**Product**
A 60 mL narrow-mouth reagent bottle with a screw cap, round and reusable.

**Who needs it and why**
Laboratories and classrooms store, carry and pour reagents, buffers and samples. They need a light bottle that survives washing and sterilising.

**Market**
- 500,000 a year
- A cheap product: cost matters a great deal

**Size and use**
- Holds the full nominal 60 mL below the neck
- At most 45 mm across and 95 mm high, closed, for trays and shelves
- At most 16 g empty
- Takes a pipette or funnel stem up to 12 mm thick
- Stands empty, with its cap on, on a 10° slope
- Liquid level visible from outside

**Closure**
- The neck must accept standard 20-415 closures: right-hand thread, crest 19.5 to 19.9 mm, root 17.35 to 17.75 mm, pitch 3.175 mm, at least two turns; lip to shoulder 18.5 to 19.2 mm; nothing wider than the thread within 11.6 mm of the lip
- Normally tightened to 1 N·m; survives 1.2 N·m, dry or wet
- Opens by hand with less torque than closed it, in at most three turns
- No leak inverted for 2 minutes at 10 kPa inside
- Some customers shrink a tamper band over the cap; it must not pull off upwards

**Environment**
- Water, common dilute acids and bases, alcohols
- Storage from 4 °C
- Autoclave at 121 °C for 20 minutes, cap off its thread
- Washed inside; wiped with 70% ethanol or dilute bleach
- Nothing touching the sample may soak it up, and the bottle must drain when inverted

**Open**
Processes and suppliers are for the designer to propose.

---

## What the closure has to carry

The liquid is a small load. At 14 kPa, which gives margin over the 10 kPa asked, pressure on the 15 mm mouth lifts the cap with π × 7.5² × 0.014 = 2.5 N. The hand does far more.

I design for 1.36 N·m, above the 1.2 N·m in the brief. With dry friction of 0.25, the thread resists at a lever of 2.88 mm and a 45° seat at 2.56 mm, so 1 N·m gives 1,000 / 5.44 = about 185 N of thrust, and 1.36 N·m gives 250 N. On a wet neck, with friction near 0.12, the levers shrink to 2.9 mm in all and the thrust reaches about 475 N. That is the cap's worst case.

## One resin for everything wet

Glass would break the mass limit. Polyethylene is cheap but softens too close to 121 °C. Polycarbonate is clear, but bases and repeated steam attack it. Natural medical-grade polypropylene bears the listed liquids and the autoclave, and shows the level through a thin wall. Both pieces use it.

## Proportions of the body

The neck standard fixes the top, so the body trades width against height.

- At the full 95 mm height, a body of about 36 mm would hold 60 mL. It would stand on a ring of about 10 mm radius and tip near 11°, which leaves little margin.
- At the full 45 mm width, the bottle would be lower but take 27% more tray area than a 40 mm one.

I choose 40 mm. With a 1.2 mm wall it holds 63 mL below the neck. Another 0.3 mm of wall would add about 2.2 g and use up nearly the whole mass allowance.

The heel radius is 8 mm outside and 6.8 mm inside, so a rinse reaches every corner and the blown wall does not thin sharply there. The price is a narrower foot: the bottle stands on a ring of 11 to 12 mm radius. With the centre of mass near 44 mm, cap on, the empty bottle tips at atan(12/44) = 15°.

The shoulder slopes at 15°, so an inverted bottle drains into the mouth. Its join to the bore is rounded at 1.2 mm.

## How the mouth seals

A soft liner is the usual answer, but it adds a second material that can soak up reagent. A flat cap pressed on a flat lip needs both faces true all round. I use a ring moulded into the cap, which seals in two places.

- **In the bore.** The ring tapers from 13.7 mm at its tip to 14.2 mm, and the bore is 14 mm. When the cap is tight it is squeezed by up to 0.1 mm a side.
- **On the seat.** Above the taper, a 45° cone runs from 14.2 to 15.6 mm and closes on a 45° seat, 0.5 mm deep, in the mouth. This is the working stop.

The ring is 0.65 mm thick at the tip, so it can yield to the bore, and about 1.6 mm at the root, where it carries the thrust. The channel outside it stands 0.2 mm above the lip when the cap is tight. If the cap is forced, the channel floor lands on the lip, so the cone cannot be driven on through the mouth.

## Thread and neck

The neck follows 20-415: root 17.5 mm, crest 19.7 mm. The cap's groove is 20.1 mm, which leaves 0.2 mm a side. Both threads are drawn plain at 19.9 mm, and the tools form the helix.

The neck's thread is 8.5 mm long, or 2.7 turns. The cap rises 8.6 mm before it is free, also 2.7 turns. The lead angle is atan(3.175 / (π × 18.7)) = 3.1°, against a dry friction angle of 14°, so the cap stays where it is set.

The tamper band needs something to shrink under. A flange 23.8 mm wide, close to the cap's 24 mm rim, stands 3.35 mm proud of the 17.1 mm neck below it. The tight cap's rim stays more than 3 mm above the flange, so the flange never stops the cap before the seal closes.

## Making the bottle

Extrusion blow moulding has cheaper tools, but it pinches a weld across the base and gives a less exact mouth. A seal that works on 0.1 mm a side needs a moulded bore.

I choose injection blow moulding. A preform is injected round a core rod, and this step finishes the thread, flange, bore and seat. Only the body is then blown, and nothing is trimmed. The process asks for these things:

- a straight 14 mm bore, so that the rod can leave
- a moderate stretch: the body is 2.3 times the neck's root diameter
- a base pushed up by 1.5 mm, which keeps the gate scar off the bench
- a parting plane through the axis, whose seam stands 0.05 mm proud on wall, shoulder and flange

The neck must not be left to the blow. With the body's 1.2 mm skin, its bore would be 17.5 − 2.4 = 15.1 mm and the 14.2 mm taper would touch nothing.

## Making the cap

The cap is injection moulded. Its thread is 1.1 mm deep, so pulling it straight off the core would stretch it by 2.2 / 17.9 = 12%, too much for a square-shouldered thread. The core therefore unscrews.

Something must stop the cap turning with the core. Eight notches under the rim, each 0.8 mm deep with one square end, engage a toothed ring in the tool. The square ends total 6.7 mm², so each N·m of break-out torque loads them with about 14 MPa.

The skirt has 0.6° of draft, and 36 flutes run along the pull for grip. At 1 N·m, two fingers each push 1,000 / 23.2 = 43 N. The gate sits in a dimple 0.4 mm deep, so its pip ends below the small bead round it.

## Bought parts and assembly

Nothing is bought. Both mouldings cool and finish shrinking, then ring and seat are inspected for flash and scratches. The bottle stands upright with its body held, and a torque-limited chuck runs the cap on from above. Samples are leak-tested before packing.

## Check against the brief

- **Capacity, 60 mL:** met, 63 mL below the neck.
- **Size, 45 × 95 mm:** met, 40.1 mm over the seam and 84.6 mm high.
- **Mass, 16 g:** met, 13.6 g as drawn.
- **12 mm stem:** met, 14 mm bore.
- **10° slope:** met, 15° empty with the cap on.
- **Visible level:** met, with uncoloured resin and a 1.2 mm wall.
- **20-415 neck:** met at nominal size, but open for production. Lip to shoulder is 19.2 mm, right on the upper limit, so the tool has no room to run long. Before release the neck must be shortened below the flange, towards the middle of the range at 18.85 mm. The flange starts 14.3 mm below the lip.
- **Three turns:** met, 2.7.
- **Opening torque below closing:** met by calculation. After closing at 1 N·m, opening takes 185 N × 4.4 mm = about 0.8 N·m.
- **1.2 N·m, dry or wet:** to be tested. The weak spot is the corner between the cap's top and skirt, despite its 1 mm radius. At 1.36 N·m on a wet neck I estimate 28 MPa there, against a yield near 32 MPa. The bottle's seat is close behind, with 475 N / 18 mm² = 26 MPa.
- **Leak at 10 kPa:** to be tested, also on caps that have stood, because polypropylene relaxes and the seat loses thrust.
- **Tamper band:** the flange gives it a step; its hold is to be tested.
- **Liquids and wiping:** met by the choice of resin.
- **Storage from 4 °C:** met; the resin serves down to 0 °C, so the bottle is not for freezers.
- **Autoclave:** to be tested for sealing after repeated cycles. The resin bears up to 135 °C for short times, unloaded. There is no vent, so the cap must be off its thread.
- **No soaking, and drains:** met, with one solid resin, no liner and a sloping shoulder.
- **Cost:** not costed. Two mouldings with no insert keep the piece cheap, but the unscrewing tool and the two-stage bottle tools have to be paid back over 500,000 a year. The price per bottle, tools included, must be worked out from quotes before they are ordered.

design.py (build123d, millimetres) builds the pieces and their assembly, and ends with product, the parts list, where each made piece names the folder of its shop programs. Its other words: bodies: what moves as one, the first standing still; joints: a tree, each at 0 in the pose drawn; holds_by: the pair that keeps a setting, or hand, or load; stops: copies that meet at the end of a range; order: each copy with the way it comes from, and how far; show: about six seconds of the product at work; comes_out: pulls right out; yearly: how many are made in a year; spec: the ratings, loads, sizes and flows of such a product; lead: screwed in along its way.

FILE: design.py
from math import cos, radians, tan

from build123d import *


# Bottle: injection blow moulded, holds 63 mL below the neck
BODY_D = 40
WALL = 1.2
HEEL_R = 8
SHOULDER_R = 6
SHOULDER_Z = 61.8
SHOULDER_SLOPE = 15
NECK_D = 17.1
BLEND_R = 0.3
FLANGE_D = 23.8  # anchors a shrink band
FLANGE_Z = 66.1
FLANGE_EDGE = 0.7
FLANGE_ROOT = 1.2
STAND_D = 22  # the base is pushed up inside this ring
PUSH_UP = 1.5  # keeps the gate scar off the bench
SEAM_W = 0.2  # the line that the mould's parting leaves on wall, shoulder and flange
SEAM_H = 0.05

# Neck finish 20-415: one right-hand buttress thread of 8 to the inch, 1.1 deep, formed in the tools
# The neck is injected round a core rod; blown alone, it gets the body's even skin and a wider bore
ROOT_D = 17.5
THREAD_D = 19.9  # the neck's crest is 19.7 and the cap's groove 20.1; both are drawn plain at one size
PITCH = 3.175
FINISH_H = 19.2  # shoulder to lip
THREAD_START = 0.8  # below the lip
THREAD_L = 8.5
RUN_OUT = 0.4
BORE_D = 14  # straight from seat to shoulder, as the core rod moulds it
SEAT_H = 0.5  # 45 degree seat in the mouth
SEAT_D = BORE_D + 2 * SEAT_H
LIP_Z = SHOULDER_Z + FINISH_H
THREAD_TOP = LIP_Z - THREAD_START - RUN_OUT
THREAD_END = THREAD_TOP - THREAD_L

# Linerless 20-415 cap, measured up from its rim
CAP_Z = 69.9
CAP_H = 14.5
CAP_D = 23.2
CROWN = 0.5
EDGE_R = 1.8
DRAFT = 0.6
RIM_D = 24
RIM_H = 1.9
RIM_DRAFT = 3
RIM_SLOPE = 35
FLUTES = 36
FLUTE_DEPTH = 0.6
FLUTE_ANGLE = 110
FLUTE_R = 0.6
DIMPLE_D = 5
DIMPLE_DEPTH = 0.4
BEAD_W = 0.4
BEAD_H = 0.15
GATE_D = 1  # the pip left in the dimple
NOTCHES = 8  # ratchet notches under the rim: their square ends hold the cap while its core unscrews
NOTCH_ARC = 18
NOTCH_D = 23
NOTCH_H = 0.8
NOTCH_RAMP = 45
CEILING = 12.4
CORNER_R = 1  # carries the seat's thrust from the top into the skirt
LEAD_IN = 0.5  # unbroken, above the notches
RING_D = 15.6  # root of the seal ring's cone, which covers the whole seat
RING_BORE = 12.4
RING_TIP_D = 13.7
RING_REACH = 2  # into the mouth
RING_DRAFT = 0.6
RING_R = 0.5  # at the ring's inner root
SQUEEZE = 0.1  # of the ring in the bore, a side
PRELOAD = 0.1  # travel past seating, taken up by the spring of top and lip
CHANNEL = LIP_Z - CAP_Z - PRELOAD + (RING_D - SEAT_D) / 2  # its floor stands 0.2 over the lip and stops an overtightened cap
MOUTH_D = THREAD_D + 2 * LEAD_IN
THREAD_IN = NOTCH_H + LEAD_IN

# Turn of the cap from tight (1 N m, 185 N on the seat), in degrees
OFF_SEAT = round(360 * PRELOAD / PITCH)
RING_FREE = 80
THREAD_FREE = round(360 * (THREAD_TOP - CAP_Z - THREAD_IN) / PITCH)  # 2.7 turns
LIFT = 10  # mm, straight up once the thread is free


def slope(degrees):
    return tan(radians(degrees))


def body_section(inset):
    """Half section of base, wall and shoulder, inset from the outer skin."""
    r = BODY_D / 2 - inset
    apex = SHOULDER_Z + NECK_D / 2 * slope(SHOULDER_SLOPE) - inset / cos(radians(SHOULDER_SLOPE))
    heel, shoulder = (r, inset), (r, apex - r * slope(SHOULDER_SLOPE))
    with BuildSketch() as section:
        with BuildLine():
            base = Spline((0, PUSH_UP + inset), (STAND_D / 2, inset), tangents=((1, 0), (1, 0)))
            Polyline(base @ 1, heel, shoulder, (0, apex), base @ 0)
        make_face()
        fillet(section.vertices().sort_by_distance(heel)[0], HEEL_R - inset)
        fillet(section.vertices().sort_by_distance(shoulder)[0], SHOULDER_R - inset)
    return section.sketch


def bottle_form():
    """The outside of the bottle: body, neck, flange and thread."""
    with BuildPart() as form:
        with BuildSketch(Plane.XZ) as section:
            add(body_section(0))
            Polygon((0, SHOULDER_Z), (NECK_D / 2, SHOULDER_Z), (NECK_D / 2, FLANGE_Z - FLANGE_ROOT / 2),
                    (FLANGE_D / 2, FLANGE_Z - FLANGE_EDGE / 2), (FLANGE_D / 2, FLANGE_Z + FLANGE_EDGE / 2),
                    (ROOT_D / 2, FLANGE_Z + FLANGE_ROOT / 2), (ROOT_D / 2, THREAD_END - RUN_OUT),
                    (THREAD_D / 2, THREAD_END), (THREAD_D / 2, THREAD_TOP),
                    (ROOT_D / 2, LIP_Z - THREAD_START), (ROOT_D / 2, LIP_Z), (0, LIP_Z), align=None)
            corners = section.vertices().filter_by(lambda v: v.X > 0)
            neck_and_flange = corners.filter_by_position(Axis.Y, SHOULDER_Z - BLEND_R, FLANGE_Z + FLANGE_ROOT)
            fillet(neck_and_flange + corners.group_by(Axis.Y)[-1], BLEND_R)
        revolve(axis=Axis.Z)
        # Mould seam
        with BuildSketch(Plane.XZ):
            offset(section.sketch_local, SEAM_H)
            with Locations((0, HEEL_R)):
                Rectangle(BODY_D, CAP_Z - HEEL_R, align=Align.MIN, mode=Mode.INTERSECT)
            mirror(about=Plane.YZ)
        extrude(amount=SEAM_W / 2, both=True)
    return form.part


def make_bottle():
    with BuildPart() as bottle:
        add(bottle_form())
        with BuildSketch(Plane.XZ) as room:
            add(body_section(WALL))
            # Bore and seat
            Polygon((0, SHOULDER_Z / 2), (BORE_D / 2, SHOULDER_Z / 2), (BORE_D / 2, LIP_Z - SEAT_H),
                    (SEAT_D / 2, LIP_Z), (0, LIP_Z), align=None)
            fillet(room.vertices().sort_by_distance((BORE_D / 2, SHOULDER_Z))[0], WALL)
        revolve(axis=Axis.Z, mode=Mode.SUBTRACT)
    return bottle.part


def make_cap():
    lip = LIP_Z - CAP_Z - PRELOAD
    tip = lip - RING_REACH
    seal_r, seal_z = BORE_D / 2 + SQUEEZE, lip - SEAT_H + SQUEEZE
    lean = (CEILING - tip) * slope(RING_DRAFT)
    rim_r = RIM_D / 2 - RIM_H * slope(RIM_DRAFT)
    with BuildPart() as flute:
        with BuildSketch(Plane.XY.offset(RIM_H)) as vee:
            with Locations((CAP_D / 2 - FLUTE_DEPTH, 0)):
                Polygon((0, 0), (1, -slope(FLUTE_ANGLE / 2)), (1, slope(FLUTE_ANGLE / 2)), align=None)
            fillet(vee.vertices().sort_by(Axis.X)[0], FLUTE_R)
        extrude(amount=CAP_H, dir=(-slope(DRAFT), 0, 1))
    with BuildPart() as notch:
        with BuildSketch(Plane.XZ):
            Rectangle(NOTCH_D / 2, NOTCH_H, align=Align.MIN)
        revolve(axis=Axis.Z, revolution_arc=NOTCH_ARC)
        split(bisect_by=Plane.XZ.rotated((NOTCH_RAMP - 90, 0, 0)), keep=Keep.BOTTOM)
    with BuildPart() as cap:
        with BuildSketch(Plane.XZ) as shell:
            # Crowned top with its gate dimple, and the skirt
            with BuildLine():
                pip = Polyline((0, CAP_H), (GATE_D / 2, CAP_H), (GATE_D / 2, CAP_H - DIMPLE_DEPTH))
                dish = TangentArc(pip @ 1, (DIMPLE_D / 2, CAP_H), tangent=(1, 0))
                bead = SagittaArc(dish @ 1, dish @ 1 + (BEAD_W, 0), BEAD_H)
                top = TangentArc(bead @ 1, (CAP_D / 2 - (CAP_H - RIM_H) * slope(DRAFT), CAP_H - CROWN), tangent=(1, 0))
                skirt = Polyline(top @ 1, (CAP_D / 2, RIM_H), (THREAD_D / 2, RIM_H), (THREAD_D / 2, CHANNEL))
                # Seal ring: its taper wedges into the bore, then its cone closes on the seat and stops the cap
                ring = Polyline(skirt @ 1, (RING_D / 2, CHANNEL), (seal_r, seal_z), (RING_TIP_D / 2, tip),
                                (RING_BORE / 2, tip), (RING_BORE / 2 - lean, CEILING))
                Polyline(ring @ 1, (0, CEILING), pip @ 0)
            make_face()
            for corner, radius in ((top @ 1, EDGE_R), (skirt @ 1, CORNER_R), (ring @ 1, RING_R)):
                fillet(shell.vertices().sort_by_distance(corner)[0], radius)
        revolve(axis=Axis.Z)
        with PolarLocations(0, FLUTES, start_angle=180 / FLUTES):
            add(flute.part, mode=Mode.SUBTRACT)
        # Smooth rim, on whose slope the flutes end
        with BuildSketch(Plane.XZ):
            Polygon((MOUTH_D / 2, NOTCH_H), (MOUTH_D / 2, 0), (RIM_D / 2, 0), (rim_r, RIM_H),
                    (THREAD_D / 2, RIM_H + (rim_r - THREAD_D / 2) * slope(RIM_SLOPE)), (THREAD_D / 2, THREAD_IN), align=None)
        revolve(axis=Axis.Z)
        with PolarLocations(0, NOTCHES, start_angle=180 / NOTCHES - NOTCH_ARC / 2):
            add(notch.part, mode=Mode.SUBTRACT)
    return cap.part


if __name__ == "__main__":
    assembly = Compound(children=[
        Location((0, 0, 0)) * make_bottle(),  # Bottle-1
        Location((0, 0, CAP_Z)) * make_cap(),  # Cap-1
    ])

NECK_THREAD = {"male": True, "d": THREAD_D, "pitch": PITCH, "from": [0, 0, THREAD_TOP], "to": [0, 0, THREAD_END]}
CAP_THREAD = {"male": False, "d": THREAD_D, "pitch": PITCH, "from": [0, 0, THREAD_IN], "to": [0, 0, CHANNEL - CORNER_R]}
RESIN = {"material": "PP medical", "finish": "translucent white plastic"}
SEAL = ["Cap-1", "Bottle-1"]
BY_BODY = {"mate": "bench", "grip": "Bottle-1", "at": [BODY_D / 2, 0, SHOULDER_Z / 2], "source": "worked"}
BY_CAP = {"joint": "cap", "grip": "Cap-1", "at": [CAP_D / 2, 0, CAP_Z + CAP_H / 2], "hold": "Bottle-1", "source": "worked"}
CAP_LOOSE = {"mate": "20-415 neck", "grip": "Cap-1", "at": BY_CAP["at"], "hold": "Bottle-1", "by": ["the cap's weight"],
             "source": "worked"}
LEAK_TEST_BAR = 0.14

product = {
    "name": "Narrow-mouth PP reagent bottle, 60 mL",
    "yearly": 500000,
    "pieces": {
        "Bottle": {"folder": "bottle", **RESIN, "threads": [NECK_THREAD]},
        "Cap": {"folder": "cap", **RESIN, "threads": [CAP_THREAD]},
    },
    "bodies": {"bottle": ["Bottle-1"], "cap": ["Cap-1"]},
    "joints": [{"name": "cap", "type": "screw", "on": "bottle", "moves": "cap", "at": [0, 0, LIP_Z], "axis": [0, 0, 1],
                "pitch": PITCH, "range": [0, THREAD_FREE], "comes_out": True, "holds_by": SEAL}],
    "stops": [{"joint": "cap", "at": 0, "between": SEAL}],
    "order": [{"put": ["Bottle-1"]}, {"put": ["Cap-1"], "from": [0, 0, 1], "travel": 20, "lead": PITCH, "at": [0, 0, LIP_Z]}],
    "show": [{"move": {"cap": RING_FREE}, "seconds": 0.6}, {"move": {"cap": THREAD_FREE}, "seconds": 2.6},
             {"move": {"cap": RING_FREE}, "seconds": 2.6}, {"move": {"cap": 0}, "seconds": 0.6}],
    "spec": {
        "size": [BODY_D, BODY_D, CAP_Z + CAP_H + BEAD_H],
        "grams": 13.6,
        "mates": [["Bottle-1", "20-415 neck"], ["Cap-1", "20-415 cap"]],
        "wetted": ["Bottle-1", "Cap-1"],
        "meets": ["water", "ethanol", "bleach", "autoclave"],  # autoclaved with the cap off its thread, as there is no vent
        "range_c": [0, 135],  # above 100 only for short times and unloaded
        "bar": LEAK_TEST_BAR,
        "loads": [{"joint": "cap", "newton_metres": 1.36}, {"in": "Bottle-1", "bar": LEAK_TEST_BAR}],
        # Shut, a leak would leave under the skirt; open, the liquid pours from the mouth
        "flows": [{"of": "water", "bar": LEAK_TEST_BAR, "in": [0, 0, SHOULDER_Z], "out": [(ROOT_D + THREAD_D) / 4, 0, CAP_Z],
                   "open": {"cap": THREAD_FREE}, "shut": {"cap": 0}}],
        "acts": [
            {"act": "lift", **BY_BODY, "curve": [[0, 0], [1, 0.13], [100, 0.13]]},
            # 800 N mm straight after closing; the curve is for a cap that has stood and relaxed
            {"act": "screw cap open", **BY_CAP, "from": 0, "to": THREAD_FREE, "by": [SEAL],
             "curve": [[0, 550], [OFF_SEAT, 250], [RING_FREE, 10], [THREAD_FREE, 5]]},
            {"act": "take cap off", **CAP_LOOSE, "curve": [[0, 0], [1, 0.02], [LIFT, 0.02]]},
            # Pouring also tilts the bottle past level
            {"act": "raise the full bottle to pour", **BY_BODY, "by": ["60 mL of liquid"], "curve": [[0, 0], [1, 0.7], [100, 0.7]]},
            {"act": "put cap on", **CAP_LOOSE, "curve": [[LIFT, -0.02], [1, -0.02], [0, 0]]},
            {"act": "screw cap close", **BY_CAP, "from": THREAD_FREE, "to": 0, "by": [SEAL],
             "curve": [[THREAD_FREE, 5], [RING_FREE, 10], [OFF_SEAT, 350], [0, 1000]]},
        ],
    },
}
